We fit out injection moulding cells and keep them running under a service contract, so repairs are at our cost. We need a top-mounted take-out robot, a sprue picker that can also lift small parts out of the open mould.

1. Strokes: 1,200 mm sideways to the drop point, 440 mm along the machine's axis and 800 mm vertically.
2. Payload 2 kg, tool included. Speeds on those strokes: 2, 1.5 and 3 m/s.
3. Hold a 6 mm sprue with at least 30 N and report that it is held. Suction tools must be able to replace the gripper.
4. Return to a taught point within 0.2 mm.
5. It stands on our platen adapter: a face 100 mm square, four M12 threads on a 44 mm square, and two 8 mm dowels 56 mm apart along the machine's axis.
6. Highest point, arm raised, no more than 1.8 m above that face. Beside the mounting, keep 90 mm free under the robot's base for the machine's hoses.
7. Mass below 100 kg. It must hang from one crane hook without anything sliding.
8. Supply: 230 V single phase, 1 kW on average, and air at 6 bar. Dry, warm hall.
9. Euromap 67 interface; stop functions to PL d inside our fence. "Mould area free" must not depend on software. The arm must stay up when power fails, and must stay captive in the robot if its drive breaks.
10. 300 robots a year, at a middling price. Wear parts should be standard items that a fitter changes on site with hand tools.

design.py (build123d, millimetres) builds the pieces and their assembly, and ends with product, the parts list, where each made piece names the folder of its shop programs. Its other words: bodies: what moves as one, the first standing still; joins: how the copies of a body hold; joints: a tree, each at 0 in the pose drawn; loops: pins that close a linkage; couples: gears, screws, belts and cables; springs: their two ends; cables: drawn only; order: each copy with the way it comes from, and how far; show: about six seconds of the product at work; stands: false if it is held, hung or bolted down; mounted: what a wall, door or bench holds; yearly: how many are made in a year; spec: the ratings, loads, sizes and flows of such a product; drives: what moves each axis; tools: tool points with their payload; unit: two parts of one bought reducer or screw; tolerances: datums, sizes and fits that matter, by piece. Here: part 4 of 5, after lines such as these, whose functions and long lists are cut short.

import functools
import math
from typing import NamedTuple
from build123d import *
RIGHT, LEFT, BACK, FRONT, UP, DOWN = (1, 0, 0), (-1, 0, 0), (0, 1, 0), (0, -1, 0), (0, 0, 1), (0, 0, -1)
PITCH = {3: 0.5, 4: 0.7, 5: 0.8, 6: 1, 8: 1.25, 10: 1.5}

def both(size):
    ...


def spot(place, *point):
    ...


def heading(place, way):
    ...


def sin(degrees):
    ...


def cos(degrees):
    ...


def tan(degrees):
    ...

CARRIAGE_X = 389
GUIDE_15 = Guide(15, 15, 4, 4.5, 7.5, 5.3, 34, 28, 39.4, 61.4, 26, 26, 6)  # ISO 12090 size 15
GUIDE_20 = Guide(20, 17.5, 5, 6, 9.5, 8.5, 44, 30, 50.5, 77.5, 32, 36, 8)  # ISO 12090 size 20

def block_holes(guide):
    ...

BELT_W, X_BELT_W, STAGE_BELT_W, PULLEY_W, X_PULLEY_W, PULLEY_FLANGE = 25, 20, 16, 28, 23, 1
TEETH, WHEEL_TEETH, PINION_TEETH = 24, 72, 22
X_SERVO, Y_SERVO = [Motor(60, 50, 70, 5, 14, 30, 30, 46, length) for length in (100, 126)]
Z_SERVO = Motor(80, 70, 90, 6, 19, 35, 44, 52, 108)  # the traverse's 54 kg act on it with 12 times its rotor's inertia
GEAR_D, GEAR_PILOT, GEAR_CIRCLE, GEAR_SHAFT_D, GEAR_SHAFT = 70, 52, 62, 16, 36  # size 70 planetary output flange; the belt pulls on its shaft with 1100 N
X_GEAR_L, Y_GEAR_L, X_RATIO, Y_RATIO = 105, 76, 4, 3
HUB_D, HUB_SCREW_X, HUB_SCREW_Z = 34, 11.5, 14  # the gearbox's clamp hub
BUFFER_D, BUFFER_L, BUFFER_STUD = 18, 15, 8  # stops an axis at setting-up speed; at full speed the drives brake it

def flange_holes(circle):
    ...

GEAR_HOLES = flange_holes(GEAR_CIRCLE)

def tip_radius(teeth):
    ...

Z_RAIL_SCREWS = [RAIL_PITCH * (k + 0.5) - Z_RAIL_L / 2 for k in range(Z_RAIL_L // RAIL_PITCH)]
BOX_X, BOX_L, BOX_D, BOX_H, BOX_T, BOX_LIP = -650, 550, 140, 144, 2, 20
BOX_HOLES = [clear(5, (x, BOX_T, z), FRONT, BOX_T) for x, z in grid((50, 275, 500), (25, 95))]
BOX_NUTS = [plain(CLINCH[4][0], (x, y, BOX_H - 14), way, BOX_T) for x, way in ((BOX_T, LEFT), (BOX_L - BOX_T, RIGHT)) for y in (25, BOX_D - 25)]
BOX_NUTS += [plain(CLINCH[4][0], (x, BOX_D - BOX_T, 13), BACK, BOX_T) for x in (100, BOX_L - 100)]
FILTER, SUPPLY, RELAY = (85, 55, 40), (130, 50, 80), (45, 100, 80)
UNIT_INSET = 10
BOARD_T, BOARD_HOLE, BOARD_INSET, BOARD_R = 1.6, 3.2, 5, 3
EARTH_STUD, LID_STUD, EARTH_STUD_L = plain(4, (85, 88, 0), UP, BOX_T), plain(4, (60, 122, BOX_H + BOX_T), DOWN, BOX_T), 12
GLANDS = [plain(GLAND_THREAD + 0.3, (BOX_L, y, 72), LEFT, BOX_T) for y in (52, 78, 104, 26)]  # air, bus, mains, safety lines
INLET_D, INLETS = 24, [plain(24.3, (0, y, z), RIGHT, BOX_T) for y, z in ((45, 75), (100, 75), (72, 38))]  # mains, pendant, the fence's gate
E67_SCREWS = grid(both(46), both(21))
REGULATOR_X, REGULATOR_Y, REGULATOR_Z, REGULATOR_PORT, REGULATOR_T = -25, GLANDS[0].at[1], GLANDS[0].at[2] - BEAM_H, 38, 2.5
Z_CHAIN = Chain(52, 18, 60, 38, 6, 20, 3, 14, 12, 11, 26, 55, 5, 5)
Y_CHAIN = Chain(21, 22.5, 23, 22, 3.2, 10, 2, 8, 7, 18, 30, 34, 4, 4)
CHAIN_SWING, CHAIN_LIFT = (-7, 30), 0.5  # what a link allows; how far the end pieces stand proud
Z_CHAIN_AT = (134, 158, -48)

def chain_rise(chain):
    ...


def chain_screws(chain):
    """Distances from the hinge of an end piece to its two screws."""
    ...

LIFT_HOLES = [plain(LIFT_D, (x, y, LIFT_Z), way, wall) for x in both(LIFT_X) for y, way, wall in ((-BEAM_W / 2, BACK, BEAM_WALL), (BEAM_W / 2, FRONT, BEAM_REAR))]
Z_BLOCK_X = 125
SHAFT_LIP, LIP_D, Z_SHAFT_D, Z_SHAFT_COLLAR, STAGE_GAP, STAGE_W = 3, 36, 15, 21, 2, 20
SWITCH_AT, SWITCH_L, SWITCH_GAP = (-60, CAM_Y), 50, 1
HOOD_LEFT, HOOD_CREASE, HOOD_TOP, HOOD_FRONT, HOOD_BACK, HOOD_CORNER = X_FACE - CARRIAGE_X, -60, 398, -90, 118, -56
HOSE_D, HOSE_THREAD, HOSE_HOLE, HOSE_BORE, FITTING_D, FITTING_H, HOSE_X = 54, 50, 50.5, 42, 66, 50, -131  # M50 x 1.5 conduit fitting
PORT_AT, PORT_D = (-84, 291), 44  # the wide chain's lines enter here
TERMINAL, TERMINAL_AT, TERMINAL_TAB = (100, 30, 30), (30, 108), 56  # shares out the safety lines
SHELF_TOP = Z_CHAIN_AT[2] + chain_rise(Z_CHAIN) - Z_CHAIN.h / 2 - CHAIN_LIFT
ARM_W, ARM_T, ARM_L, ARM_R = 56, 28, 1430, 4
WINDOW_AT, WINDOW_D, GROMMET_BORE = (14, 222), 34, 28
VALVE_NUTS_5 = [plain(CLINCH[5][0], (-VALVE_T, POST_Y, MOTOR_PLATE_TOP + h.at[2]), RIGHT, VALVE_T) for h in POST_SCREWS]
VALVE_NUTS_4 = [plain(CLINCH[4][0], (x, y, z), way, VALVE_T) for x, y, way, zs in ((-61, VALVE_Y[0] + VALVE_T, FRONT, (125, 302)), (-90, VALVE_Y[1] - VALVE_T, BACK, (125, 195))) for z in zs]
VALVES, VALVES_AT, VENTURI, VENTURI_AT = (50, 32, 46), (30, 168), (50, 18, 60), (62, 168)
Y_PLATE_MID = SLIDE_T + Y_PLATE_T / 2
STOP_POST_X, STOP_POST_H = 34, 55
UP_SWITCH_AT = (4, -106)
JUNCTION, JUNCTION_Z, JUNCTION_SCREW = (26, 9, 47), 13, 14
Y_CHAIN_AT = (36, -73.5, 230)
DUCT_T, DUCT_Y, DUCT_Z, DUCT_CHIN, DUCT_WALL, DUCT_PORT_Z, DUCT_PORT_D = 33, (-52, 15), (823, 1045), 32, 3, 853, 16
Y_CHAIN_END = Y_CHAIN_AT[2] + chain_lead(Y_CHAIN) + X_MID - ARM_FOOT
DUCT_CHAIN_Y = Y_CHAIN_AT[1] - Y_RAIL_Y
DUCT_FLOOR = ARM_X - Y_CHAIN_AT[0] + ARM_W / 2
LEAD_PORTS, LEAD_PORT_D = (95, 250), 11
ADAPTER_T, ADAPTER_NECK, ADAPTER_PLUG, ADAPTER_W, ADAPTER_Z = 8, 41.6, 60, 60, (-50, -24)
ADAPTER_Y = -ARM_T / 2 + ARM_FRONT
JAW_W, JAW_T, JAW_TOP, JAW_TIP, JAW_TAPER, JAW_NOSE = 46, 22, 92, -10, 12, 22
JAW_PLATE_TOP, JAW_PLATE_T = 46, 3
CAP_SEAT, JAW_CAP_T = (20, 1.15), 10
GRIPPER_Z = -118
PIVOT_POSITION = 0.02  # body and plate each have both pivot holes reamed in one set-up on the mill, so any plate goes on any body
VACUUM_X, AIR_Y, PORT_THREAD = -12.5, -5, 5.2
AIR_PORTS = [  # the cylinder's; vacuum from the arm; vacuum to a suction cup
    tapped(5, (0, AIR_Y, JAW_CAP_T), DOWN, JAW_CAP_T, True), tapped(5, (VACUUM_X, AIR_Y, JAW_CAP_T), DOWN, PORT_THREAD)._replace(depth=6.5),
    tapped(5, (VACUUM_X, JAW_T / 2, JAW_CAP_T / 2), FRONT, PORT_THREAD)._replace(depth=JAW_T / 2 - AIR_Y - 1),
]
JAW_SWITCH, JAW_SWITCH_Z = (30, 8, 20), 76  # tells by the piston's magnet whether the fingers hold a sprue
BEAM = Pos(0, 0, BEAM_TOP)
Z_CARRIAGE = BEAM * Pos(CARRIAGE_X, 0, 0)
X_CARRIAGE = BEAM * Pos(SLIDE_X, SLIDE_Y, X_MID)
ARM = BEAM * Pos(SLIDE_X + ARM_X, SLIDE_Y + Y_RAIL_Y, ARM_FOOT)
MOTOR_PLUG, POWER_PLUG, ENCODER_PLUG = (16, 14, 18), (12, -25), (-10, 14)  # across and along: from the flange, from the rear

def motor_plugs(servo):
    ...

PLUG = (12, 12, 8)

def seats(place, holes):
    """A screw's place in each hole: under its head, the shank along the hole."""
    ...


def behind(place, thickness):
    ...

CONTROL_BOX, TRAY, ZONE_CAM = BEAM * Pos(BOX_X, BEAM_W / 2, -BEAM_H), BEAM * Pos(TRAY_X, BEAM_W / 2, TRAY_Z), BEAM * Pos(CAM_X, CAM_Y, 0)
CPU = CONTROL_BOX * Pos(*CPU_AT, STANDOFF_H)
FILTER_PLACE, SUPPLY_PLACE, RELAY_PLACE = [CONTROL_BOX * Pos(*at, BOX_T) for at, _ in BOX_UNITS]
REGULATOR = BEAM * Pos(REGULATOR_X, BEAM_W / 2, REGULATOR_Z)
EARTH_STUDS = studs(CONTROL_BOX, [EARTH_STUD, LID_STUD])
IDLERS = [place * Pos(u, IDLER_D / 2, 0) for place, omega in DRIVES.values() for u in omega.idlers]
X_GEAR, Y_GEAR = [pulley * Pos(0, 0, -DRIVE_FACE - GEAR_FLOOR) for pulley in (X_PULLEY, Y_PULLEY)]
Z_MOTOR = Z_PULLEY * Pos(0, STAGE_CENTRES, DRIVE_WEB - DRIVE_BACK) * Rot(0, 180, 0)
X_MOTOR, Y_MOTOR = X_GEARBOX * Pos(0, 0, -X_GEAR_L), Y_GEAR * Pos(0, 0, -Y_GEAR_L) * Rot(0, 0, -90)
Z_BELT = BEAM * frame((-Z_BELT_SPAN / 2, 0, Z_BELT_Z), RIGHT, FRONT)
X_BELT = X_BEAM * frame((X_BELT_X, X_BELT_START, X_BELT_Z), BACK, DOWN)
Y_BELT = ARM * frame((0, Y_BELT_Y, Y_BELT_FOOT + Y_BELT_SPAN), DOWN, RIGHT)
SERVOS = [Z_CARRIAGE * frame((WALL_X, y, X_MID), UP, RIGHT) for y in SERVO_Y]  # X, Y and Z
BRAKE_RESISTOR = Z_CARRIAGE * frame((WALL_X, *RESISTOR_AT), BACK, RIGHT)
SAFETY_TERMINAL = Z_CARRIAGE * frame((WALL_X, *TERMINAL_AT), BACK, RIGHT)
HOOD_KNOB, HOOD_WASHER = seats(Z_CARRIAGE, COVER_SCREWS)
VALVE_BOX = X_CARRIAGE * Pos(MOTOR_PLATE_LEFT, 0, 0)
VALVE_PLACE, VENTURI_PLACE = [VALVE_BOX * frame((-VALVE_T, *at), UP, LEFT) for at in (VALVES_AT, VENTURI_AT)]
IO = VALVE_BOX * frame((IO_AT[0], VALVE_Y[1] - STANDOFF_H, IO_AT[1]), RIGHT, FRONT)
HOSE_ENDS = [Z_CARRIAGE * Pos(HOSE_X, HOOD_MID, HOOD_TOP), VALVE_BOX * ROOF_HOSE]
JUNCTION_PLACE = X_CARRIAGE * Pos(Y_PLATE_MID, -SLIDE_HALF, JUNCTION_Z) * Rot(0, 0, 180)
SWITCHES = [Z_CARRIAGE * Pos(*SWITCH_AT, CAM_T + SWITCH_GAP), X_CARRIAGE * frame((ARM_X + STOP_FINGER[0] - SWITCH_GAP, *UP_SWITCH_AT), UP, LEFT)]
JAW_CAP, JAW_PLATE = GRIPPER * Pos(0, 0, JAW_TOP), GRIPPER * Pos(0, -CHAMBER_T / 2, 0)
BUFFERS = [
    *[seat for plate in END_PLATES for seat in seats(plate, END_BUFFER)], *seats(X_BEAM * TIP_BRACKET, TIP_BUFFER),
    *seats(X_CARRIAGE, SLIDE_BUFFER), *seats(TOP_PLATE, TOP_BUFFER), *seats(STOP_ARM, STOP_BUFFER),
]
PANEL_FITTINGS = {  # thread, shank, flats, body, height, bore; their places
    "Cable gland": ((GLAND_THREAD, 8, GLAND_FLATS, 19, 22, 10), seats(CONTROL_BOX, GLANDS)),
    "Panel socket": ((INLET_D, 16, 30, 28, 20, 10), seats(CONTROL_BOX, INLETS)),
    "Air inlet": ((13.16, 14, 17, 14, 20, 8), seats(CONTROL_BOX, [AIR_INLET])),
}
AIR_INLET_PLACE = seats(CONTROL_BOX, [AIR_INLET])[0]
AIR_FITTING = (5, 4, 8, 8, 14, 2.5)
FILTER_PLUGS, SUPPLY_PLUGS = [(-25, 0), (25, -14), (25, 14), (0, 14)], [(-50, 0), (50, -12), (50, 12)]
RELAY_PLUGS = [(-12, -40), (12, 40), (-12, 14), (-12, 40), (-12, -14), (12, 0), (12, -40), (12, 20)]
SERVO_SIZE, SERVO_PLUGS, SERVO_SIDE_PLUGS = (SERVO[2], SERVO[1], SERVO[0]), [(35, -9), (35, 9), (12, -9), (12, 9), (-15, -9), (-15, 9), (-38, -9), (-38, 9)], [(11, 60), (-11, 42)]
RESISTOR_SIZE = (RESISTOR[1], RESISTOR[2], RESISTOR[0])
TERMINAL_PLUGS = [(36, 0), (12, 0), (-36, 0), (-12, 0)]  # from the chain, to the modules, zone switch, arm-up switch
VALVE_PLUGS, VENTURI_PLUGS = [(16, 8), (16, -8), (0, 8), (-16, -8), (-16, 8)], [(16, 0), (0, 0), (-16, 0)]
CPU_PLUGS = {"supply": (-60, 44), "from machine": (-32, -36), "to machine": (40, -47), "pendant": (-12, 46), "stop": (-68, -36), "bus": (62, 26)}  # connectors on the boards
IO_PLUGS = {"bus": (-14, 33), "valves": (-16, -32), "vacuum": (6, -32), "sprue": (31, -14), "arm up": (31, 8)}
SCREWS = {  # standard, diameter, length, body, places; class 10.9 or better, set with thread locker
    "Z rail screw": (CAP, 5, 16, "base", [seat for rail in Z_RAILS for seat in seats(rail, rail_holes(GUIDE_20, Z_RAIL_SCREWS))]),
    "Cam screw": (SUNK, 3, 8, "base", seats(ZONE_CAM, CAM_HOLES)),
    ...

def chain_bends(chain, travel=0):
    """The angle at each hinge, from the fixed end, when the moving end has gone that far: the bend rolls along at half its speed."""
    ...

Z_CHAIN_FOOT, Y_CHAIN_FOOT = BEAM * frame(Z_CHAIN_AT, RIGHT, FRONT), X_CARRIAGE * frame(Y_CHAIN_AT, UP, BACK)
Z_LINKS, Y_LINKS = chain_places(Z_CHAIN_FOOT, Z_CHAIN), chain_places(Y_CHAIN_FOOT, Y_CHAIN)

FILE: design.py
# ================================================================ cables and tubes
def run(body, d, *corners):
    """Points and directions along straights through the corners, bent at a good three diameters."""
    corners = [Vector(c) for c in corners]
    legs = [b - a for a, b in zip(corners, corners[1:])]
    points = [(corners[0], legs[0])]
    for k, (corner, a, b) in enumerate(zip(corners[1:], legs, legs[1:])):
        room = min(a.length * (0.48 if k else 0.95), b.length * (0.48 if k + 2 < len(legs) else 0.95))
        back = min(room, max(3.6 * d * tan(a.get_angle(b) / 2), 3))
        points += [(corner - a.normalized() * back, a), (corner + b.normalized() * back, b)]
    points.append((corners[-1], legs[-1]))
    return [[body, [round(v, 2) for v in p], [round(v, 3) for v in way.normalized()]] for p, way in points]


def within(place, *points):
    return [spot(place, *p) for p in points]


def plug(place, size, at, rise=0):
    """The top of a device's plug, or a point above it."""
    return spot(place, *at, size[2] + PLUG[2] + rise)


def lead(body, d, start, rise, *between, end, drop=None, finish="black rubber"):
    """From one plug to another, each given as (place, size, at); it leaves and enters them straight."""
    corners = [plug(*start), plug(*start, rise), *between, plug(*end, rise if drop is None else drop), plug(*end)]
    return cable(d, finish, run(body, d, *corners))


def cable(d, finish, *runs):
    return {"d": d, "finish": finish, "through": [point for part in runs for point in part]}


def through_chain(axis, links, chain, off, across):
    return [[f"{axis} link {k}", spot(link, chain.pitch / 2, off, across), heading(link, RIGHT)] for k, link in enumerate(links[:-1], 1)]


HOSE_WAY = [(255, 11, 505), (244, -2, 596), (224, -25, 700), (197, -57, 783), (157, -103, 852), (77, -197, 919), (27, -257, 882), (5, -282, 790), (2, -279, 685)]
HOSE_ON_HOOD = 5


def hose_points(out=0, side=0, socket=FITTING_H):
    """The hose's middle, or a line that lies out of its arch and to one side."""
    way = [Vector(p) for p in (spot(HOSE_ENDS[0], 0, 0, socket), *within(BEAM, *HOSE_WAY), spot(HOSE_ENDS[1], 0, 0, socket))]
    ways = [Vector(heading(HOSE_ENDS[0], UP)), *[((b - a).normalized() + (c - b).normalized()).normalized() for a, b, c in zip(way, way[1:], way[2:])], Vector(heading(HOSE_ENDS[1], DOWN))]
    normal = (way[-1] - way[0]).cross(Vector(UP)).normalized()
    lie = lambda t: t.cross(normal).normalized() * -out + (normal - t * normal.dot(t)).normalized() * side
    return [["z carriage" if k <= HOSE_ON_HOOD else "x carriage", [round(v, 2) for v in p + lie(t)], [round(v, 3) for v in t]] for k, (p, t) in enumerate(zip(way, ways))]


def through_hose(lane, d, before, after, off=13):
    """A line from the hood, through the hose in one of six lanes off its middle, into the valve box."""
    inside = hose_points(off * cos(60 * lane), off * sin(60 * lane))
    first, last = (Vector(inside[k][1]) for k in (0, -1))
    down = Vector(inside[-1][2])
    return [*run("z carriage", d, *before, first - Vector(0, 0, 95), first)[:-1], *inside, *run("x carriage", d, last, last + down * 85, *after)[1:]]


def into_chain(d, across, *before):
    """Along the tray and through the wide chain."""
    return [*run("base", d, *before, *within(Z_CHAIN_FOOT, (-72, 0, across), (-10, 0, across))), *through_chain("z", Z_LINKS, Z_CHAIN, 0, across)]


def box_to_chain(d, gland, across, *before):
    """Out of the control box through a gland."""
    _, y, z = GLANDS[gland].at
    return into_chain(d, across, *before, *in_box((BOX_L - 22, y, z), (BOX_L + 110, y, z)))


def into_hood(across):
    turn = (PORT_AT[0] + 0.8 * across, Z_CHAIN_AT[1] - across, SHELF_TOP + Z_CHAIN.h / 2 + CHAIN_LIFT)
    return [spot(Z_LINKS[-1], 10, 0, across), *within(Z_CARRIAGE, turn, (turn[0], HOOD_BACK - 24, turn[2]))]


def window(dy, dz, inside=-34, outside=22):
    return within(VALVE_BOX, *[(x, WINDOW_AT[0] + dy, WINDOW_AT[1] + dz) for x in (inside, outside)])


def down_the_arm(lane, d, before, after):
    """From the valve box along the motor plate, through the narrow chain and its bracket, into the arm."""
    off, (x, y, z) = 4.5 * lane, Y_CHAIN_AT
    chain_x = chain_rise(Y_CHAIN) - DUCT_FLOOR + ARM_W / 2 - off
    front = within(X_CARRIAGE, (-84 - off, -42, 147 + off), (-16, y, 147 + off), (x + off, y, 147 + off), (x + off, y, z - 8))
    duct = within(ARM, (chain_x, DUCT_CHAIN_Y, Y_CHAIN_END - 8), (chain_x, DUCT_CHAIN_Y, DUCT_PORT_Z + 6), (chain_x, -off, DUCT_PORT_Z), (after[0][0], -off, DUCT_PORT_Z))
    return [*run("x carriage", d, *before, *window(-5 + off, -8), *front), *through_chain("y", Y_LINKS, Y_CHAIN, -off, 0), *run("arm", d, *duct, *within(ARM, *after))]


def on_board(place, at):
    return (place, (0, 0, BOARD_T - PLUG[2]), at)


def servo(k, plug_number):
    return (SERVOS[k], SERVO_SIZE, SERVO_PLUGS[plug_number])


def servo_outlet(k, plug_number):
    return within(SERVOS[k], *[(SERVO_SIZE[0] / 2 + PLUG[2] + rise, *SERVO_SIDE_PLUGS[plug_number]) for rise in (0, 32)])


def motor_inlet(motor, kind, plug_number, way, reach=30):
    middle, way = Vector(motor_plugs(kind)[plug_number]), Vector(way)
    face = middle + way * abs(way.dot(Vector(MOTOR_PLUG))) / 2
    return within(motor, tuple(face + way * reach), tuple(face))


def in_box(*points):
    return within(CONTROL_BOX, *points)


def ends(plug_at, rise, leaving=True):
    return [plug(*plug_at), plug(*plug_at, rise)][:: 1 if leaving else -1]


FILTER_AT_PLUG, SUPPLY_AT_PLUG, RELAY_AT_PLUG, TERMINAL_AT_PLUG, VALVE_AT_PLUG, VENTURI_AT_PLUG = [
    [(place, size, at) for at in plugs] for place, size, plugs in (
        (FILTER_PLACE, FILTER, FILTER_PLUGS), (SUPPLY_PLACE, SUPPLY, SUPPLY_PLUGS), (RELAY_PLACE, RELAY, RELAY_PLUGS),
        (SAFETY_TERMINAL, TERMINAL, TERMINAL_PLUGS), (VALVE_PLACE, VALVES, VALVE_PLUGS), (VENTURI_PLACE, VENTURI, VENTURI_PLUGS))]
CPU_AT_PLUG, IO_AT_PLUG = [{name: on_board(place, at) for name, at in plugs.items()} for place, plugs in ((CPU, CPU_PLUGS), (IO, IO_PLUGS))]
BLACK, GREY, GREEN, EARTH, AIR, TUBE = "black rubber", "dark grey rubber", "#14503c rubber", "green-yellow plastic", "#27608f plastic", "#b9bcc0 plastic"
SAFE = "#c9a400 rubber"
MAINS_LANE, BUS_LANE, AIR_LANE, SAFE_LANE = -17, -5, 6, 17  # across the wide chain
AIR_PORT_Z = GRIPPER_Z + JAW_TOP + JAW_CAP_T + AIR_FITTING[4]
AIR_PORT_Y = ADAPTER_Y + ADAPTER_T + JAW_T / 2 + AIR_Y

# Rails
#   230 V, 6 A: mains plug (disconnects) > filter with 10 A circuit breaker > 24 V supply, and > the safety relay's two contactors > 3 x 1.5 mm2 through the wide chain > servo modules.
#   Earth: mains plug > filter > stud in the control box > lid and beam; with the drives' supply to the servo modules > motors, housing, and through the hose the valve box.
#   24 V, 5 A: supply > safety relay, and > processor board (fused, 3 A) > bus cable (24 V, CAN) through the wide chain > servo modules > hose > input and output card.
#   Safe 24 V, 1 A: safety relay > 12-core safety cable through the wide chain > safety terminal in the hood > the two torque-off inputs of each module, and the Y brake.
#   Air, 6 bar: inlet > filter regulator > 8 mm tube through the wide chain and the hose > valve block > gripper, and venturi > the gripper cap's vacuum port.
# Loads
#   Z motor and encoder: servo module 3, in the hood. X motor and encoder: module 1, through the hose. Y motor, brake and encoder: module 2, through the hose.
#   Motor cables are 4 x 0.75 mm2 for 8.5 A peak; the Y cable has a pair for the brake, which module 2 switches from the safe 24 V. The modules share one DC link and its braking resistor.
#   Gripper and vacuum valves: the card's two outputs. Vacuum switch and sprue switch (narrow chain): its inputs.
# Safety (PL d)
#   Two channels each reach the safety relay, past all firmware: the pendant's stop button, the fence's gate, and by Euromap 67 the machine's stop button and its guard doors.
#   When one opens, the relay's stop line has the modules brake at peak force (Z: 2 m/s in 0.2 s). After 0.3 s it drops both torque-off lines, the brake's 24 V and the contactors.
#   A module that has no supply or no torque shorts its motor through its dynamic brake, so no axis coasts when the mains fail.
#   Force-guided contacts of the relay, which it reads back, give the machine the robot's emergency stop (two channels) and "mould area free".
#   The arm-up switch (junction box, hose) and the zone switch are wired to it by way of the terminal; the area is free only while one of them is made.
#   The card and module 3 read the same two switches, and the processor checks them against the encoders in each cycle.
#   The other Euromap 67 signals are the processor board's: nine from the machine by optocouplers, seven to it by relays.
CABLES = [
    cable(7, BLACK, run("base", 7, *in_box((16, *INLETS[0].at[1:])), *ends(FILTER_AT_PLUG[0], 25, False))),
    cable(3, EARTH, run("base", 3, *ends(FILTER_AT_PLUG[3], 14), *within(EARTH_STUDS[0], (0, 0, BOX_T + FILTER[2] + PLUG[2] + 14), (0, 0, EARTH_STUD_L)))),
    cable(3, EARTH, run("base", 3, *within(EARTH_STUDS[0], (0, 0, EARTH_STUD_L)), *in_box((40, 126, 26), (24, 124, 95)), *within(EARTH_STUDS[1], (0, 0, 40), (0, 0, EARTH_STUD_L)))),
    cable(3, EARTH, run("base", 3, *within(EARTH_STUDS[0], (0, 0, EARTH_STUD_L)), *in_box((30, 86, 20), (26, 11, 25)), spot(seats(CONTROL_BOX, BOX_HOLES)[0], 0, 0, 5))),
    lead("base", 5, FILTER_AT_PLUG[2], 62, end=SUPPLY_AT_PLUG[0], drop=22),
    lead("base", 7, FILTER_AT_PLUG[1], 68, end=RELAY_AT_PLUG[0], drop=28),
    lead("base", 4, SUPPLY_AT_PLUG[1], 16, end=RELAY_AT_PLUG[2]),
    lead("base", 5, SUPPLY_AT_PLUG[2], 20, *in_box((350, 126, 110)), end=CPU_AT_PLUG["supply"], drop=85),
    lead("base", 4, RELAY_AT_PLUG[5], 16, end=CPU_AT_PLUG["stop"], drop=96),
    cable(7, GREY, run("base", 7, *in_box((100, 74, 134), (100, 74, 104), (160, 16, 100), (370, 14, 100)), *ends(CPU_AT_PLUG["from machine"], 50, False))),
    cable(6, GREY, run("base", 6, *in_box((84, 68, 134), (84, 68, 96), (150, 14, 112), (440, 14, 112)), *ends(CPU_AT_PLUG["to machine"], 60, False))),
    cable(4, SAFE, run("base", 4, *in_box((16, *INLETS[2].at[1:]), (34, *INLETS[2].at[1:]), (34, 60, 122), (80, 30, 122)), *ends(RELAY_AT_PLUG[6], 32, False))),
    cable(6, SAFE, run("base", 6, *in_box((112, 88, 134), (112, 88, 110), (200, 74, 128), (275, 72, 128)), *ends(RELAY_AT_PLUG[4], 30, False))),
    cable(6, GREY, run("base", 6, *in_box((16, 98, 75), (70, 98, 75), (120, 130, 126), (425, 128, 126)), *ends(CPU_AT_PLUG["pendant"], 70, False))),
    cable(4, SAFE, run("base", 4, *in_box((16, 103, 75), (50, 103, 75), (100, 112, 124), (280, 104, 124)), *ends(RELAY_AT_PLUG[3], 26, False))),
    cable(8, AIR, run("base", 8, *within(AIR_INLET_PLACE, (0, 0, -14), (0, 0, -44)), *in_box((300, 52, 102), (410, 52, 102), (470, *GLANDS[0].at[1:])), spot(REGULATOR, -REGULATOR_PORT, REGULATOR_Y, 0))),
    cable(8, BLACK, box_to_chain(8, 2, MAINS_LANE, *ends(RELAY_AT_PLUG[1], 30), *in_box((450, 108, 120))), run("z carriage", 8, *into_hood(MAINS_LANE)[:2], spot(Z_CARRIAGE, -96, 104, 286), *within(Z_CARRIAGE, (-66, 66, 310), (-50, 83, 262)), plug(*servo(2, 0)))),
    cable(7, GREEN, box_to_chain(7, 1, BUS_LANE, *ends(CPU_AT_PLUG["bus"], 62.4)), run("z carriage", 7, *into_hood(BUS_LANE), *within(Z_CARRIAGE, (-62, 65, 239)), plug(*servo(2, 3)))),
    cable(8, AIR, into_chain(8, AIR_LANE, *within(REGULATOR, *[(REGULATOR_PORT + x, REGULATOR_Y, 0) for x in (0, 12)])), through_hose(0, 8, [*into_hood(AIR_LANE), spot(Z_CARRIAGE, -76, 50, 300)], ends(VALVE_AT_PLUG[0], 32, False))),
    *[lead("z carriage", 5, servo(k + 1, a), 17, end=servo(k, b)) for k in (0, 1) for a, b in ((1, 0), (2, 3))],
    cable(7, SAFE, box_to_chain(7, 3, SAFE_LANE, *ends(RELAY_AT_PLUG[7], 40), *in_box((420, 70, 130))),
          run("z carriage", 7, *into_hood(SAFE_LANE), *within(Z_CARRIAGE, (-70, 92, 150)), *ends(TERMINAL_AT_PLUG[0], 50, False))),
    lead("z carriage", 5, TERMINAL_AT_PLUG[1], 85, end=servo(2, 6), drop=24, finish=SAFE),
    *[lead("z carriage", 5, servo(k + 1, 7), 17, end=servo(k, 6), finish=SAFE) for k in (0, 1)],
    cable(4, BLACK, run("z carriage", 4, *ends((BRAKE_RESISTOR, RESISTOR_SIZE, (38, 0)), 20), *within(Z_CARRIAGE, (-150, 96, 320), (-80, 98, 250), (-78, 92, 212)), plug(*servo(2, 4)))),
    cable(3, BLACK, run("z carriage", 3, spot(SWITCHES[0], 0, 0, SWITCH_L), spot(Z_CARRIAGE, *SWITCH_AT, TERMINAL_AT[1]), *ends(TERMINAL_AT_PLUG[2], 30, False))),
    *[cable(d, GREY, run("z carriage", d, *servo_outlet(2, k), *motor_inlet(Z_MOTOR, Z_SERVO, k, BACK, 50))) for k, d in enumerate((7, 6))],
    cable(7, GREY, through_hose(1, 7, servo_outlet(0, 0), [*window(3, 0), *within(X_CARRIAGE, (-98, -47, 190)), *motor_inlet(X_MOTOR, X_SERVO, 0, UP, 58)])),
    cable(6, GREY, through_hose(2, 6, servo_outlet(0, 1), [*window(-6, 4), *within(X_CARRIAGE, (-102, -45, 200)), *motor_inlet(X_MOTOR, X_SERVO, 1, UP, 108)])),
    cable(8, GREY, through_hose(5, 8, servo_outlet(1, 0), [*window(3, 8.5), *within(X_CARRIAGE, (-88, 40, 222)), *motor_inlet(Y_MOTOR, Y_SERVO, 0, DOWN, 20)])),
    cable(6, GREY, through_hose(4, 6, servo_outlet(1, 1), [*window(9.5, -2, outside=24), *within(X_CARRIAGE, (-108, 28, 180)), *motor_inlet(Y_MOTOR, Y_SERVO, 1, BACK, 40)])),
    cable(7, GREEN, through_hose(3, 7, [*ends(servo(0, 2), 28), spot(Z_CARRIAGE, -76, -9, 300)], ends(IO_AT_PLUG["bus"], 30, False))),
    cable(3, EARTH, run("z carriage", 3, plug(*servo(2, 1)), plug(*servo(2, 1), 14), *within(Z_CARRIAGE, (-86, 72, 330), (-150, 74, 300)), spot(SCREWS["Servo screw"][4][5], 0, 0, 4))),
    cable(3, EARTH, through_hose(0, 3, within(SCREWS["Servo screw"][4][3], (0, 0, 4), (0, 0, 16)), [spot(VALVE_BOX, -76, 46, 150), spot(SCREWS["Valve box screw"][4][1], 0, 0, 40), spot(SCREWS["Valve box screw"][4][1], 0, 0, 5)], 0)),
    cable(HOSE_D, "#4d4f53 plastic", hose_points()),
    lead("x carriage", 3, IO_AT_PLUG["valves"], 34, end=VALVE_AT_PLUG[1], drop=20),
    lead("x carriage", 3, IO_AT_PLUG["vacuum"], 14, *within(VALVE_BOX, (-86, 59, 220)), end=VENTURI_AT_PLUG[0], drop=16),
    lead("x carriage", 4, VALVE_AT_PLUG[2], 32, end=VENTURI_AT_PLUG[1], drop=18, finish=TUBE),
    cable(4, TUBE, down_the_arm(-1, 4, [*ends(VALVE_AT_PLUG[3], 36), spot(VALVE_BOX, -92, 4, 214)], [(9, 4.5, 800), (9, AIR_PORT_Y, 130), (0, AIR_PORT_Y, 70), (0, AIR_PORT_Y, AIR_PORT_Z)])),
    cable(4, TUBE, down_the_arm(0, 4, [*ends(VENTURI_AT_PLUG[2], 28), spot(VALVE_BOX, -96, 14, 210)], [(VACUUM_X, 0, 800), (VACUUM_X, AIR_PORT_Y, 300), (VACUUM_X, AIR_PORT_Y, AIR_PORT_Z)])),
    cable(3, BLACK, down_the_arm(1, 3, ends(IO_AT_PLUG["sprue"], 30), [
        (14, -4.5, 800), (14, 0, LEAD_PORTS[1] + 3), (38, 0, LEAD_PORTS[1] - 3), (31, 0, 205), (31, 0, 146), (38, 0, LEAD_PORTS[0] + 3), (14, 0, LEAD_PORTS[0] - 3),
        (18.5, 3, 50), (18.5, 7, -7), (2, 23.5, -10), (2, 23.5, GRIPPER_Z + JAW_SWITCH_Z + JAW_SWITCH[2] / 2)])),
    cable(3, BLACK, run("x carriage", 3, spot(SWITCHES[1], 0, 0, SWITCH_L), *within(X_CARRIAGE, (-20, *UP_SWITCH_AT), (-20, -62, -100), (Y_PLATE_MID, -62, -92)), spot(JUNCTION_PLACE, 0, 5, -JUNCTION[2] / 2))),
    cable(3, BLACK, run("x carriage", 3, spot(JUNCTION_PLACE, 0, 5, JUNCTION[2] / 2), *within(X_CARRIAGE, (Y_PLATE_MID, -62, 70), (4, -63, 135), (-80, -50, 160)), *window(-10, -2)[::-1], *ends(IO_AT_PLUG["arm up"], 30, False))),
    cable(3, SAFE, through_hose(1.5, 3, [*ends(TERMINAL_AT_PLUG[3], 80), spot(Z_CARRIAGE, -74, 10, 300)],
                                [*window(1, -10), *within(X_CARRIAGE, (-80, -50, 152), (2, -63, 128), (Y_PLATE_MID - 6, -62, 66)), spot(JUNCTION_PLACE, 6, 5, JUNCTION[2] / 2)], 5)),
]


# ================================================================ the product
def copies(name, *numbers):
    return [f"{name}-{k}" for k in (range(numbers[0], numbers[-1] + 1) if numbers else [1])]


def one(*names):
    return [f"{name}-1" for name in names]


def put(names, way, travel, **more):
    return {"put": names, "from": way, "travel": travel, **more}


def first(name):
    return {"put": [name]}


def group(name, *steps):
    return {"group": name, "steps": list(steps)}

def threaded(*names):
    """Belts are threaded round their wheels. A chain comes linked and is laid in whole"""
    return [{"put": [name], "in_place": "threaded"} for name in names]


def along_axes(name, places, travel, start=1):
    """Copies that go in along their own axes, those of one direction in one step."""
    ways = {}
    for k, place in enumerate(places, start):
        ways.setdefault(heading(place, UP), []).append(f"{name}-{k}")
    return [put(names, way, travel) for way, names in ways.items()]


def fasten(name, start=1, end=None):
    _, _, length, _, places = SCREWS[name]
    return along_axes(name, places[start - 1 : end], length + 25, start)


def fit_panel(name):
    places = PANEL_FITTINGS[name][1]
    return [*along_axes(name, places, 30), *along_axes(f"{name} nut", [behind(p, BOX_T) for p in places], 22)]


def fit_idlers(*numbers):
    steps = []
    for k in numbers:
        out, back = heading(IDLERS[k - 1], UP), heading(IDLERS[k - 1], DOWN)
        rings = lambda n: [f"Idler inner ring-{n}", f"Idler outer ring-{n}"]
        steps += [put([f"Idler pin-{k}"], out, 30), group(f"idler {k}", first(f"Idler-{k}"), put(rings(2 * k - 1), back, 20), put([f"Idler spacer-{k}"], out, 25), put(rings(2 * k), out, 20))]
        steps += [put([f"@idler {k}"], out, 40), put([f"Idler clip-{k}"], heading(IDLERS[k - 1], LEFT), 14)]
    return steps


def fit_gear(axis, gear, pulley):
    out, back = heading(gear, UP), heading(gear, DOWN)
    return [put(one(f"{axis} gearbox", f"{axis} gear input", f"{axis} gear output"), back, 90), *fasten(f"{axis} gear screw"), put([pulley], out, 35), *fasten(f"{axis} set screw"),
            put(one(f"{axis} motor", f"{axis} rotor"), back, 45), *fasten(f"{axis} motor screw"), *fasten(f"{axis} hub screw")]


def belt_group(axis, place, anchors, plates):
    return group(f"{axis} belt", first(f"{axis} belt-1"), put(plates, heading(place, FRONT), 15), put(anchors, heading(place, BACK), 15), *fasten(f"{axis} clamp screw"))


def chain_names(axis, chain):
    return [f"{axis} chain fixed end-1", *copies(f"{axis} chain link", 1, chain.hinges - 1), f"{axis} chain moving end-1"]


def chain_joints(axis, links, chain, carrier, last=CHAIN_SWING):
    """last: the swing of the hinge at the moving end."""
    swing = lambda k: last if k == chain.hinges else CHAIN_SWING
    return [{"name": f"{axis} hinge {k}", "type": "hinge", "on": f"{axis} link {k}" if k < chain.hinges else carrier, "moves": f"{axis} link {k - 1}", "at": spot(links[k - 1], 0, 0, 0),
             "axis": heading(links[0], DOWN), "range": [limit - chain_bends(chain)[k - 1] for limit in swing(k)], "limp": True} for k in range(chain.hinges, 1, -1)]


def hinge(name, on, place, **more):
    return {"name": name, "type": "hinge", "on": on, "moves": name, "at": spot(place, 0, 0, 0), "axis": heading(place, UP), **more}


def slide(name, on, moves, place, way, travel):
    return {"name": name, "type": "slide", "on": on, "moves": moves, "at": spot(place, 0, 0, 0), "axis": way, "range": list(travel)}


def roll(joint, axis, chain, start, end, seconds):
    pitches = [(2 * k + 1) * chain.pitch for k in range(-20, 20)]
    stops = [*sorted((s for s in pitches if min(start, end) < s < max(start, end)), reverse=end < start), end]
    steps = []
    for before, stop in zip([start, *stops], stops):
        bends = {f"{axis} hinge {k}": round(b - a, 3) for k, (a, b) in enumerate(zip(chain_bends(chain), chain_bends(chain, stop)), 1) if k not in (1, chain.hinges - 2, chain.hinges)}
        steps.append({"move": {joint: stop, **bends}, "seconds": round(seconds * (stop - before) / (end - start), 3), "steady": True})
    return steps


def made(name, material, finish):
    return {name: {"folder": name.lower().replace(" ", "_"), "material": material, "finish": finish}}


def bought(name, what, finish, material, grams, threads=()):
    return {name: {"bought": what, "finish": finish, "material": material, "grams": grams, **({"threads": list(threads)} if threads else {})}}


def pivot_tolerances(seat, holes):
    """A is the face where body and plate meet, B the first pivot's hole."""
    middles = [list(Vector(h.at) + Vector(h.along) * (h.depth / 2)) for h in holes]
    return {"general": "ISO 2768-mK", "datums": [[0, seat, JAW_PLATE_TOP - 5], middles[0]], "features": [{"at": at, "size": "H7", "position": PIVOT_POSITION} for at in middles]}


def seat_tolerances(face, d, middles, size):
    """A is a face that locates the bearings, B the first of their seats."""
    seats_at = [[d / 2, 0, z] for z in middles]
    return {"general": "ISO 2768-mK", "datums": [face, seats_at[0]], "features": [{"at": at, "size": size} for at in seats_at]}


def thread(male, d, start, end, pitch=None):
    return {"male": male, "d": d, "pitch": pitch or PITCH[d], "from": list(start), "to": list(end)}


def block_threads(guide):
    return [thread(False, guide.screw, (x, y, guide.height), (x, y, guide.height - guide.thread)) for x, y in block_holes(guide)]


def gear_threads(length, kind):
    return [*[thread(False, 5, (u, v, 0), (u, v, -9)) for u, v in GEAR_HOLES], *[thread(False, kind.screw, (u, v, -length), (u, v, 11 - length)) for u, v in flange_holes(kind.circle)]]


def set_thread(teeth, bore):
    return [thread(False, 4, (tip_radius(teeth), 0, 0), (bore / 2, 0, 0))]


def unit_threads(size):
    return [thread(False, 4, (x, 0, 0), (x, 0, 9)) for x in both(size[0] / 2 - UNIT_INSET)]


def chain_threads(chain, way):
    return [thread(False, chain.screw, (way * x, side * (chain.h / 2 + CHAIN_LIFT), 0), (way * x, side * (chain.h / 2 - chain.floor), 0)) for x in chain_screws(chain) for side in (-1, 1)]


def fitting(name, what, finish, material, grams, pitch):
    d, shank = PANEL_FITTINGS[name][0][:2]
    return {**bought(name, what, finish, material, grams, [thread(True, d, (0, 0, 0), (0, 0, -shank), pitch)]),
            **bought(f"{name} nut", f"lock nut {d:g} x {pitch:g}", finish, material, 4, [thread(False, d, (0, 0, 0), (0, 0, 4), pitch)])}


PLATE_ALLOY, PROFILE_ALLOY, SHEET_ALLOY, STEEL, NYLON = "aluminium 6061-T6", "aluminium 6063-T6", "aluminium 5052-H32", "bearing steel 100Cr6", "PA6-GF30"
WHITE, GLOSS, DARK, ANODISED, BRIGHT, PLASTIC = "#e9eaec paint", "#f1f2f4 plastic", "#1b1b1d paint", "#1b1b1d anodised aluminium", "aluminium", "black plastic"
Z_GUIDE, X_GUIDE, Y_GUIDE = "linear guide size 20, rail 1560, two blocks", "linear guide size 15, rail 635, two blocks", "linear guide size 15, rail 1260, two blocks"
MOTORS = {  # what it is, grams of case and rotor
    "Z": ("AC servo motor 80 mm, 230 V 750 W, 2.39 N m, absolute encoder", 1400, 800), "X": ("AC servo motor 60 mm, 230 V 200 W, 0.64 N m, absolute encoder", 700, 300),
    "Y": ("AC servo motor 60 mm, 230 V 400 W, 1.27 N m, absolute encoder, 24 V brake 1.5 N m", 1400, 300),
}
SHAFT_BEARING, IDLER_BEARING = "ball bearing 6302-2RS C3, 15 x 42 x 13", "ball bearing 6000-2RS C3, 10 x 26 x 8"  # C3 leaves play in a pressed ring
BELTS = {axis: f"toothed belt AT5, high-flex steel cord, {width} wide, {axis} axis" for axis, width in (("Z", BELT_W), ("X", X_BELT_W), ("Y", BELT_W))}
CHAINS = {"Z": (Z_CHAIN, "energy chain 60 x 38, pitch 52, end pieces with thread inserts and strain relief", 42), "Y": (Y_CHAIN, "energy chain 23 x 22, pitch 21, end pieces with thread inserts and strain relief", 4)}
COVERED = [k for k, x in enumerate(Z_RAIL_SCREWS * 2, 1) if min(abs(x - CARRIAGE_X - u) for u in both(Z_BLOCK_X)) < GUIDE_20.length / 2 + 15]  # rail screws under a block
BLACK_SCREWS = ("Cap screw", "Valve cover screw", "Junction screw", "Z clamp screw", "X clamp screw")

PIECES = [
    *[made(name, PROFILE_ALLOY, WHITE) for name in ("Z beam", "X beam", "Arm")],
    *[made(name, PLATE_ALLOY, WHITE) for name in ("End plate", "Foot", "X cap")], made("Top plate", "structural steel S355", WHITE),
    *[made(name, PLATE_ALLOY, ANODISED) for name in ("Belt anchor", "X belt anchor", "Stop dog", "Tip bracket", "Root bracket", "Slide plate", "Motor plate", "Belt guard", "Box post", "Y plate",
                                                 "Y drive block", "Stop arm", "Belt lug", "Gripper body", "Gripper cap")],
    *[made(name, PLATE_ALLOY, BRIGHT) for name in ("Carriage plate", "Z drive block", "Idler", "Adapter")],
    *[made(name, SHEET_ALLOY, WHITE) for name in ("Control box", "Control lid", "Chain tray", "Chain shelf", "Valve cover")],
    *[made(name, "steel DC01", DARK) for name in ("Valve box", "Chain guide")],
    *[made(name, "mild steel S235", "zinc steel") for name in ("Zone cam", "Retainer", "Toothed plate", "X toothed plate", "Foot plate")],
    *[made(name, "steel C45", "blackened steel") for name in ("Z shaft", "Idler pin")],
    *[made(name, "ABS", GLOSS) for name in ("Hood cover", "Y cover")],
    *[made(name, "FR4", "green plastic") for name in ("Processor board", "IO board")],
    made("Housing", "aluminium A356", WHITE), made("Chain bracket", "acetal (POM)", PLASTIC), made("Gripper plate", "stainless steel 304", "#8d877e steel"),
    made("Piston", "stainless steel 303", "stainless steel"), made("Toggle link", "stainless steel 304", "stainless steel"),
    made("Finger", "steel C45", "nickel"), made("Spring", "stainless steel 304", "stainless steel"),
    *[{name: {"bought": f"{standard} M{d}x{length}", "finish": "blackened steel" if name in BLACK_SCREWS else "zinc steel"}} for name, (standard, d, length, _, _) in SCREWS.items()],
    *[{name: {"bought": what}} for name, what in (
        ("Dowel", "ISO2338 6x20"), ("Link pin", "ISO2338 2.5x14"), ("Magnet", "MAGNET 10x3"), ("Pivot pin", "ISO2338 4x22"), ("Idler clip", "DIN6799 8"), ("Clinch nut M4", "CLINCH M4"), ("Clinch nut M5", "CLINCH M5"),
        ("Standoff", "STANDOFF M3x8"), ("Earth stud", "STUD M4x12"), ("Earth nut", "ISO4032 M4"), ("Hood washer", "ISO7089 M6"),
        ("Switch nut", "ISO4035 M8x1"), ("Draw nut", "ISO4035 M5"), ("Motor nut", "ISO4032 M6"), ("Cap ring", "ORING 17x1.5"), ("Piston ring", "ORING 13x1.5"))],
    bought("Idler inner ring", IDLER_BEARING, "steel", STEEL, 6), bought("Idler outer ring", IDLER_BEARING, "steel", STEEL, 13),
    bought("Shaft inner ring", SHAFT_BEARING, "steel", STEEL, 26), bought("Shaft outer ring", SHAFT_BEARING, "steel", STEEL, 56),
    bought("Z rail", Z_GUIDE, "steel", STEEL, 3450), bought("Z block", Z_GUIDE, "#45474a steel", STEEL, 300, block_threads(GUIDE_20)),
    bought("X rail", X_GUIDE, "steel", STEEL, 920), bought("X block", X_GUIDE, "#45474a steel", STEEL, 180, block_threads(GUIDE_15)),
    bought("Y rail", Y_GUIDE, "#5b5d60 steel", STEEL, 1830), bought("Y block", Y_GUIDE, "#45474a steel", STEEL, 180, block_threads(GUIDE_15)),
    *[bought(f"{axis} belt", BELTS[axis], BLACK, "TPU", grams) for axis, grams in (("Z", 123), ("X", 48), ("Y", 93))],
    *[bought(f"{axis} belt loop", BELTS[axis], BLACK, "TPU", 18) for axis in BELTS],
    bought("Stage belt", "endless toothed belt 16 AT5 450", BLACK, "TPU", 24),
    bought("Z pulley", "timing pulley AT5, 24 teeth, flanged, bore 15, keyed", BRIGHT, PLATE_ALLOY, 70, set_thread(TEETH, Z_SHAFT_D)),
    bought("Z wheel", "timing pulley AT5, 72 teeth, bore 15, keyed", BRIGHT, PLATE_ALLOY, 300, set_thread(WHEEL_TEETH, Z_SHAFT_D)),
    bought("Z pinion", "timing pulley AT5, 22 teeth, bore 19, keyed", BRIGHT, PLATE_ALLOY, 32, set_thread(PINION_TEETH, Z_SERVO.shaft_d)),
    bought("X pulley", "timing pulley AT5 for a belt of 20, 24 teeth, bore 16, keyed", BRIGHT, PLATE_ALLOY, 55, set_thread(TEETH, GEAR_SHAFT_D)),
    bought("Pulley", "timing pulley AT5 for a belt of 25, 24 teeth, bore 16, keyed", BRIGHT, PLATE_ALLOY, 65, set_thread(TEETH, GEAR_SHAFT_D)),
    bought("Idler spacer", "spacer sleeve 10 x 14 x 10", "zinc steel", "free-cutting steel 11SMnPb30", 6),
    bought("Stop sleeve", "spacer sleeve 5.3 x 9 x 21", "zinc steel", "free-cutting steel 11SMnPb30", 7),
    bought("Key", "parallel key DIN 6885 A 5 x 5 x 16", "steel", "steel C45", 3),
    *[part for axis, (what, case, rotor) in MOTORS.items() for part in (bought(f"{axis} motor", what, DARK, "aluminium A380", case), bought(f"{axis} rotor", what, "steel", "steel C45", rotor))],
    *[part for axis, ratio, length, kind, grams in (("X", X_RATIO, X_GEAR_L, X_SERVO, 1150), ("Y", Y_RATIO, Y_GEAR_L, Y_SERVO, 1000))
      for what in [f"planetary gearbox size 70, ratio {ratio}, reinforced output bearings for 2800 N radial"] for part in (
        bought(f"{axis} gearbox", what, "#2c2c2e paint", "steel C45", grams, gear_threads(length, kind)),
        bought(f"{axis} gear input", what, "steel", "steel C45", 90, [thread(False, 4, *[(HUB_SCREW_X, y, HUB_SCREW_Z - length) for y in (-0.5, -12)])]),
        bought(f"{axis} gear output", what, "steel", "steel C45", 260))],
    *[part for axis, (chain, what, grams) in CHAINS.items() for part in (
        bought(f"{axis} chain link", what, PLASTIC, NYLON, grams), bought(f"{axis} chain fixed end", what, PLASTIC, NYLON, grams, chain_threads(chain, -1)),
        bought(f"{axis} chain moving end", what, PLASTIC, NYLON, grams, chain_threads(chain, 1)))],
    bought("Buffer", "rubber buffer 18 x 15 with M6 stud", BLACK, "rubber NR", 9, [thread(True, 6, (0, 0, 0), (0, 0, -BUFFER_STUD))]),
    bought("Hole plug", "rubber hole plug 34", BLACK, "rubber EPDM", 3),
    bought("Roof plug", "flat hole plug 17, white", GLOSS, "TPE", 1),
    bought("Hood knob", "flat knurled thumb screw M6 x 14", PLASTIC, NYLON, 16, [thread(True, 6, (0, 0, 0), (0, 0, -14))]),
    bought("Stop post", f"hexagon spacer M8 x {STOP_POST_H}", "zinc steel", "free-cutting steel 11SMnPb30", 100, [thread(True, 8, (0, 0, 0), (0, 0, -12))]),
    bought("Mains filter", "mains filter 230 V 10 A with circuit breaker", "zinc steel", "steel DC01", 300, unit_threads(FILTER)),
    bought("Power supply", "power supply 230 V to 24 V 5 A 120 W", BRIGHT, SHEET_ALLOY, 550, unit_threads(SUPPLY)),
    bought("Safety relay", "safety relay 24 V, PL e: four two-channel inputs, two switch inputs, instant and delayed outputs, force-guided contacts, two contactors 230 V 10 A",
           "yellow plastic", "PC V0", 450, unit_threads(RELAY)),
    bought("Safety terminal", "plug-in terminal block 24 V, four keyed sockets", "yellow plastic", "PC V0", 80),
    bought("Air regulator", "filter regulator G1/4, 6 bar, with bracket and push-in fittings", "grey plastic", NYLON, 280),
    bought("Servo module", "servo drive module 230 V 750 W, 8.5 A peak, two-channel safe torque off, dynamic brake, brake output, CAN", "#3a3d42 paint", PROFILE_ALLOY, 500),
    bought("Braking resistor", "braking resistor 100 ohm 60 W", BRIGHT, PROFILE_ALLOY, 110),
    bought("Valve block", "manifold with two 3/2 solenoid valves 24 V 1 W", "grey plastic", NYLON, 170, unit_threads(VALVES)),
    bought("Venturi", "vacuum ejector with vacuum switch 24 V", "blue plastic", NYLON, 80, unit_threads(VENTURI)),
    bought("Machine socket", "Euromap 67 panel socket, 50 poles Han D, housing size 32 A, with cover", "#dcdddf paint", "aluminium A380", 230, [thread(False, 4, (x, y, 0), (x, y, 8)) for x, y in E67_SCREWS]),
    fitting("Cable gland", "cable gland M16 x 1.5", "grey plastic", NYLON, 8, 1.5),
    fitting("Panel socket", "round panel connector M24, 250 V 16 A (mains inlet with pins; sockets for pendant and gate, each keyed)", PLASTIC, NYLON, 30, 1.5),
    fitting("Air inlet", "bulkhead air fitting G1/4 for 8 mm tube", "nickel", "brass CW617N", 30, 1.337),
    bought("Hose fitting", "conduit fitting M50 x 1.5 for NW 48", "#55575c plastic", NYLON, 70, [thread(True, HOSE_THREAD, (0, 0, 0), (0, 0, -17), 1.5)]),
    bought("Hose nut", "lock nut M50 x 1.5", "grey plastic", NYLON, 12, [thread(False, HOSE_THREAD, (0, 0, 0), (0, 0, 7), 1.5)]),
    *[bought(name, f"grommet for a {d} mm hole", BLACK, "rubber EPDM", grams) for name, d, grams in (("Hood grommet", PORT_D, 5), ("Grommet", WINDOW_D, 3), ("Arm grommet", DUCT_PORT_D, 1), ("Lead grommet", LEAD_PORT_D, 0.5))],
    bought("Proximity switch", "inductive proximity switch M8 x 1, 24 V, 2 mm on all metals", "stainless steel", "stainless steel 303", 15, [thread(True, 8, (0, 0, 0), (0, 0, SWITCH_L), 1)]),
    bought("Junction box", "sensor junction box 24 V", "#303236 plastic", NYLON, 20),
    bought("Sprue switch", "magnetic position switch 24 V, taught", PLASTIC, NYLON, 6),
    bought("Air fitting", "push-in fitting M5 for 4 mm tube", "nickel", "brass CW617N", 4, [thread(True, 5, (0, 0, 0), (0, 0, -AIR_FITTING[1]))]),
]

BODIES = {
    "base": [],
    "z carriage": [
        *one("Carriage plate", "Z drive block", "Retainer", "Stage belt", "Z motor", "Z belt loop", "Proximity switch", "Switch nut", "Housing", "Hood cover", "Hood knob", "Hood washer", "Braking resistor", "Safety terminal",
             "Hood grommet", "Chain shelf", "Z chain moving end", "Hose fitting", "Hose nut", "X beam", "Tip bracket", "Root bracket", "X belt"),
        *copies("Z block", 1, 4), *copies("Stop dog", 1, 2), *copies("Shaft outer ring", 1, 2), *copies("Servo module", 1, 3), *copies("X cap", 1, 2), *copies("X rail", 1, 2),
        *copies("X belt anchor", 1, 2), *copies("X toothed plate", 1, 2), *copies("Draw nut", 5, 8), *copies("Roof plug", 1, 2), *copies("Motor nut", 1, 4), *copies("Dowel", 1, 4), *copies("Dowel", 16, 17), "Buffer-3",
        *copies("Idler pin", 1, 2), *copies("Idler clip", 1, 2), *copies("Idler spacer", 1, 2), *copies("Idler inner ring", 1, 4)],
    "x carriage": [
        *one("Slide plate", "Motor plate", "Belt guard", "X gearbox", "X motor", "X belt loop", "Box post", "Valve box", "Valve cover", "Grommet", "Valve block", "Venturi", "IO board", "Y plate",
             "Stop post", "Junction box", "Y drive block", "Y gearbox", "Y motor", "Y belt loop", "Y cover", "Chain guide", "Y chain fixed end"),
        *copies("X block", 1, 4), *copies("Y block", 1, 2), *copies("Dowel", 5, 10), *copies("Clinch nut M4", 7, 10), *copies("Clinch nut M5", 1, 2), *copies("Standoff", 5, 8),
        "Buffer-4", "Proximity switch-2", "Switch nut-2", "Hose fitting-2", "Hose nut-2", *copies("Idler pin", 3, 6), *copies("Idler clip", 3, 6),
        *copies("Idler spacer", 3, 6), *copies("Idler inner ring", 5, 12)],
    "arm": [
        *one("Arm", "Y rail", "Y belt", "Top plate", "Stop arm", "Belt lug", "Chain bracket", "Y chain moving end", "Adapter", "Gripper body", "Gripper cap", "Cap ring", "Gripper plate", "Spring", "Sprue switch"),
        "Arm grommet-1", *copies("Lead grommet", 1, 2), *copies("Belt anchor", 3, 4), *copies("Draw nut", 9, 10), *copies("Toothed plate", 3, 4), *copies("Stop sleeve", 1, 2), *copies("Buffer", 5, 6),
        *copies("Air fitting", 1, 3), *copies("Pivot pin", 1, 2), *copies("Dowel", 13, 15)],
    "piston": [*one("Piston", "Piston ring", "Magnet"), *copies("Link pin", 1, 2)], "left link": ["Toggle link-1"], "right link": ["Toggle link-2"],
    "left finger": ["Finger-1", "Link pin-3"], "right finger": ["Finger-2", "Link pin-4"],
    "z pulley": [*one("Z shaft", "Z pulley", "Z wheel"), *copies("Key", 1, 2), *copies("Shaft inner ring", 1, 2)], "z rotor": one("Z rotor", "Z pinion"),
    "x pulley": ["X gear output-1", "X pulley-1"], "x rotor": one("X rotor", "X gear input"), "y pulley": ["Y gear output-1", "Pulley-1"], "y rotor": one("Y rotor", "Y gear input"),
    **{f"idler {k}": [f"Idler-{k}", *copies("Idler outer ring", 2 * k - 1, 2 * k)] for k in range(1, 7)},
    **{f"{axis.lower()} link {k}": [f"{axis} chain link-{k}"] for axis, (chain, _, _) in CHAINS.items() for k in range(1, chain.hinges)},
}
for screw_name, (_, _, _, carrier, screw_places) in SCREWS.items():
    BODIES[carrier] += copies(screw_name, 1, len(screw_places))

PRESSED = {  # what is pressed into or onto each piece
    "Z beam-1": copies("Hole plug", 1, 4), "Control box-1": [*copies("Clinch nut M4", 1, 6), *copies("Standoff", 1, 4), "Earth stud-1"], "Control lid-1": ["Earth stud-2"],
    "Valve box-1": [*copies("Clinch nut M4", 7, 10), *copies("Clinch nut M5", 1, 2), *copies("Standoff", 5, 8)],
    "Carriage plate-1": copies("Dowel", 1, 2), "X beam-1": [*copies("Dowel", 3, 4), *copies("Dowel", 16, 17)], "Slide plate-1": copies("Dowel", 5, 8), "Y plate-1": copies("Dowel", 9, 10),
    "Foot-1": copies("Dowel", 11, 12), "Stop arm-1": copies("Dowel", 13, 14), "Belt lug-1": ["Dowel-15"], "Housing-1": copies("Roof plug", 1, 2),
    "Z drive block-1": copies("Idler pin", 1, 2), "Motor plate-1": copies("Idler pin", 3, 4), "Y drive block-1": copies("Idler pin", 5, 6),
    "Z shaft-1": copies("Shaft inner ring", 1, 2), "Piston-1": copies("Link pin", 1, 2), "Finger-1": ["Link pin-3"], "Finger-2": ["Link pin-4"], "Gripper body-1": copies("Pivot pin", 1, 2),
    **{f"Idler-{k}": copies("Idler outer ring", 2 * k - 1, 2 * k) for k in range(1, 7)},
}
AXES = {"Z": ("traverse", "z carriage", "Z pulley-1"), "X": ("demould", "x carriage", "X pulley-1"), "Y": ("lift", "x carriage", "Pulley-1")}

ORDER = [
    # Beam with its ends (TIG), foot, rails, belt
    first("Z beam-1"), put(["End plate-1"], RIGHT, 20), put(["End plate-2"], LEFT, 20),
    group("foot", first("Foot-1"), put(copies("Dowel", 11, 12), UP, 20)), put(["@foot"], DOWN, 20), put(one("Foot plate"), UP, 130), *fasten("Foot screw"),
    *along_axes("Hole plug", seats(BEAM, LIFT_HOLES), 20), put(one("Zone cam"), UP, 20), *fasten("Cam screw"), *along_axes("Buffer", BUFFERS[:2], 20),
    put(["Z rail-1", *copies("Z block", 1, 2)], UP, 50), put(["Z rail-2", *copies("Z block", 3, 4)], UP, 50),
    put([f"Z rail screw-{k}" for k in range(1, 2 * len(Z_RAIL_SCREWS) + 1) if k not in COVERED], UP, 45),
    put([f"Z rail screw-{k}" for k in COVERED], UP, 45, aside={block: [-120, 0, 0] for block in copies("Z block", 1, 4)}),
    belt_group("Z", Z_BELT, copies("Belt anchor", 1, 2), copies("Toothed plate", 1, 2)), put(["@Z belt"], UP, 50), put(copies("Draw nut", 1, 4), UP, 25), *fasten("Z draw screw"),
    # Control box and tray
    group("control box", first("Control box-1"), *along_axes("Clinch nut M4", seats(CONTROL_BOX, BOX_NUTS), 10), put([*copies("Standoff", 1, 4), "Earth stud-1"], DOWN, 15),
          put(one("Earth nut"), UP, 15), *fit_panel("Cable gland"), *fit_panel("Panel socket")),
    put(["@control box"], BACK, 30), *fasten("Box screw"),
    put(one("Mains filter", "Power supply", "Safety relay", "Processor board"), UP, 160), *fasten("Unit screw"), *fasten("Processor screw"),
    group("lid", first("Control lid-1"), put(["Earth stud-2"], UP, 15), put(["Earth nut-2"], DOWN, 15), put(one("Machine socket"), UP, 25), *fasten("Socket screw"), *fit_panel("Air inlet")),
    put(["@lid"], UP, 160), *fasten("Lid screw"), put(one("Air regulator"), BACK, 30), *fasten("Regulator screw"), put(one("Chain tray"), BACK, 30), *fasten("Tray screw"),
    # Z carriage and its drive
    group("carriage plate", first("Carriage plate-1"), put(copies("Stop dog", 1, 2), DOWN, 10), *fasten("Dog screw"), put(copies("Dowel", 1, 2), UP, 20)),
    put(["@carriage plate"], UP, 50), *fasten("Z block screw"), put(one("Proximity switch"), UP, 60), put(one("Switch nut"), UP, 25),
    group("z shaft", first("Z shaft-1"), put(one("Shaft inner ring", "Shaft outer ring"), BACK, 45), put(["Shaft inner ring-2", "Shaft outer ring-2"], FRONT, 45)),
    group("z drive", first("Z drive block-1"), put(["@z shaft"], FRONT, 80), put(one("Retainer"), FRONT, 40), *fasten("Retainer screw"), put(copies("Key", 1, 2), UP, 8),
          put(one("Z pulley"), FRONT, 35), put(one("Z wheel"), BACK, 30), *fasten("Z set screw"), *fit_idlers(1, 2),
          put(one("Z motor", "Z rotor"), FRONT, 70), put(copies("Motor nut", 1, 4), BACK, 15), *fasten("Z motor screw"), put(one("Z pinion"), BACK, 30), *fasten("Pinion set screw"), *threaded("Stage belt-1")),
    put(["@z drive"], UP, 50), *fasten("Z drive bolt"), *threaded("Z belt loop-1"),
    group("housing", first("Housing-1"), put([*copies("Servo module", 1, 3), *one("Braking resistor", "Safety terminal")], RIGHT, 400), *fasten("Servo screw"), *fasten("Earth screw"),
          put(one("Hood grommet"), BACK, 15), put(one("Hose fitting"), UP, 30), {"put": ["Hose nut-1"], "path": [[0, 0, -40], [320, 0, 0]]}),
    put(["@housing"], UP, 280), *fasten("Housing bolt"), put(copies("Roof plug", 1, 2), UP, 20),
    # Demoulding beam
    belt_group("X", X_BELT, copies("X belt anchor", 1, 2), copies("X toothed plate", 1, 2)),
    group("x beam", first("X beam-1"), put(["X cap-1"], FRONT, 25), put(["X cap-2"], BACK, 25), *fasten("Cap screw"), put(copies("X rail", 1, 2), RIGHT, 20), *fasten("X rail screw"),
          put(copies("Dowel", 3, 4), RIGHT, 20), put(copies("Dowel", 16, 17), UP, 20), put(one("Tip bracket", "Root bracket"), UP, 20), *fasten("Bracket screw"), *along_axes("Buffer", BUFFERS[2:3], 20, 3),
          put(["@X belt"], UP, 40), put(copies("Draw nut", 5, 8), LEFT, 25), *fasten("X draw screw"), *fasten("Root draw screw")),
    put(["@x beam"], LEFT, 40), *fasten("Root bolt"),
    put(one("Chain shelf"), BACK, 20), *fasten("Shelf screw"), *threaded(*chain_names("Z", Z_CHAIN)), *fasten("Tray chain screw"), *fasten("Shelf chain screw"),
    # X carriage
    put(copies("X block", 1, 2), FRONT, 490), put(copies("X block", 3, 4), FRONT, 430),
    group("slide plate", first("Slide plate-1"), put(copies("Dowel", 5, 6), RIGHT, 20), put(copies("Dowel", 7, 8), UP, 20), *along_axes("Buffer", BUFFERS[3:4], 20, 4)),
    put(["@slide plate"], RIGHT, 30), *fasten("X block screw"),
    group("valve box", first("Valve box-1"), *along_axes("Clinch nut M4", seats(VALVE_BOX, VALVE_NUTS_4), 10, 7), *along_axes("Clinch nut M5", seats(VALVE_BOX, VALVE_NUTS_5), 10),
          put(copies("Standoff", 5, 8), BACK, 15), put(one("Grommet"), RIGHT, 12), *along_axes("Hose fitting", HOSE_ENDS[1:], 30, 2),
          {"put": ["Hose nut-2"], "path": [[25 * v for v in heading(HOSE_ENDS[1], DOWN)], [0, 0, -20], [-110, 0, 0]]},
          put(one("IO board"), FRONT, 15), *fasten("Card screw")),
    group("x drive", first("Motor plate-1"), put(one("Box post"), UP, 20), *fasten("Post bolt"), put(["@valve box"], LEFT, 20), *fasten("Valve box screw"), *fasten("Post screw"),
          put(one("Valve block", "Venturi"), LEFT, 120), *fasten("Valve screw"), put(one("Belt guard"), DOWN, 35), *fasten("Guard screw"), *fit_gear("X", X_GEAR, "X pulley-1"), *fit_idlers(3, 4)),
    put(["@x drive"], UP, 70), *fasten("Motor plate bolt"), *threaded("X belt loop-1"),
    group("y plate", first("Y plate-1"), put(copies("Y block", 1, 2), RIGHT, 20), *fasten("Y block screw"), put(copies("Dowel", 9, 10), RIGHT, 20), put(one("Stop post"), UP, 25),
          put(["Proximity switch-2"], LEFT, 35), put(["Switch nut-2"], LEFT, 40), put(one("Junction box"), FRONT, 15), *fasten("Junction screw")),
    put(["@y plate"], RIGHT, 45), *fasten("Y plate bolt"),
    group("y drive", first("Y drive block-1"), *fit_gear("Y", Y_GEAR, "Pulley-1"), *fit_idlers(5, 6)), put(["@y drive"], RIGHT, 220), *fasten("Y drive bolt"),
    # Arm
    group("arm", first("Arm-1"), put(["Arm grommet-1", *copies("Lead grommet", 1, 2)], RIGHT, 15),
          put(one("Y rail"), LEFT, 20), *fasten("Y rail screw"), put(one("Top plate"), UP, 20), *fasten("Top screw"), *along_axes("Buffer", BUFFERS[4:5], 20, 5)),
    put(["@arm"], UP, 780), group("belt lug", first("Belt lug-1"), put(["Dowel-15"], FRONT, 25)), put(["@belt lug"], BACK, 20), *fasten("Belt lug screw"),
    belt_group("Y", Y_BELT, copies("Belt anchor", 3, 4), copies("Toothed plate", 3, 4)), put(["@Y belt"], RIGHT, 60), *fasten("Heel screw"),
    put(copies("Draw nut", 9, 10), BACK, 25), *fasten("Y draw screw"), *threaded("Y belt loop-1"),
    group("stop arm", first("Stop arm-1"), put(copies("Dowel", 13, 14), FRONT, 25), *along_axes("Buffer", BUFFERS[5:], 20, 6)), put(["@stop arm"], BACK, 45),
    put(copies("Stop sleeve", 1, 2), FRONT, 35), *fasten("Stop arm screw"),
    put(one("Chain guide"), FRONT, 20), *fasten("Guide screw"), put(one("Chain bracket"), RIGHT, 20), *fasten("Chain bracket screw"),
    *threaded(*chain_names("Y", Y_CHAIN)), *fasten("Guide chain screw"), *fasten("Arm chain screw"),
    # Gripper
    group("piston", first("Piston-1"), put(one("Piston ring", "Magnet"), UP, 12)),
    *[group(f"finger {k}", first(f"Finger-{k}"), put([f"Link pin-{k + 2}"], way, 15), put([f"Toggle link-{k}"], way, 15)) for k, way in ((1, FRONT), (2, BACK))],
    group("gripper", first("Gripper body-1"), put(["@finger 1"], FRONT, 30), put(["@finger 2"], FRONT, 30), put(one("Spring"), UP, 55), put(["@piston"], UP, 80), put(copies("Link pin", 1, 2), FRONT, 25),
          put(copies("Pivot pin", 1, 2), FRONT, 30), put(one("Gripper plate"), FRONT, 15), *fasten("Gripper plate screw"), put(one("Cap ring"), UP, 10), put(one("Gripper cap"), UP, 10),
          *fasten("Gripper cap screw"), *along_axes("Air fitting", seats(JAW_CAP, AIR_PORTS), 15), put(one("Sprue switch"), BACK, 10), *fasten("Sprue switch screw"), put(one("Adapter"), FRONT, 15), *fasten("Gripper screw")),
    put(["@gripper"], DOWN, 75), *fasten("Adapter screw"),
    # Covers
    put(one("Y cover"), RIGHT, 90), *fasten("Y cover screw"), put(one("Valve cover"), LEFT, 80), *fasten("Valve cover screw"),
    put(one("Hood cover"), (1, 0, 0.3), 200), *along_axes("Hood washer", [HOOD_WASHER], 10), *fasten("Hood screw"), *along_axes("Hood knob", [HOOD_KNOB], 25),
]

OVER_MOULD, IN_MOULD, DROP, ARM_UP, PUT_DOWN = -260, -567, -884, 105, -105

product = {
    "name": "Take-out robot with sprue gripper for injection moulding machines",
    "yearly": 300,
    "pieces": {name: piece for entry in PIECES for name, piece in entry.items()},
    "bodies": BODIES,
    "joins": [
        *[[name, "Z beam-1", "weld"] for name in ("End plate-1", "End plate-2")],
        *[[name, host, "press"] for host, names in PRESSED.items() for name in names],
        ["X gear input-1", "X rotor-1", "clamp"], ["Y gear input-1", "Y rotor-1", "clamp"], ["Magnet-1", "Piston-1", "glue"],
    ],
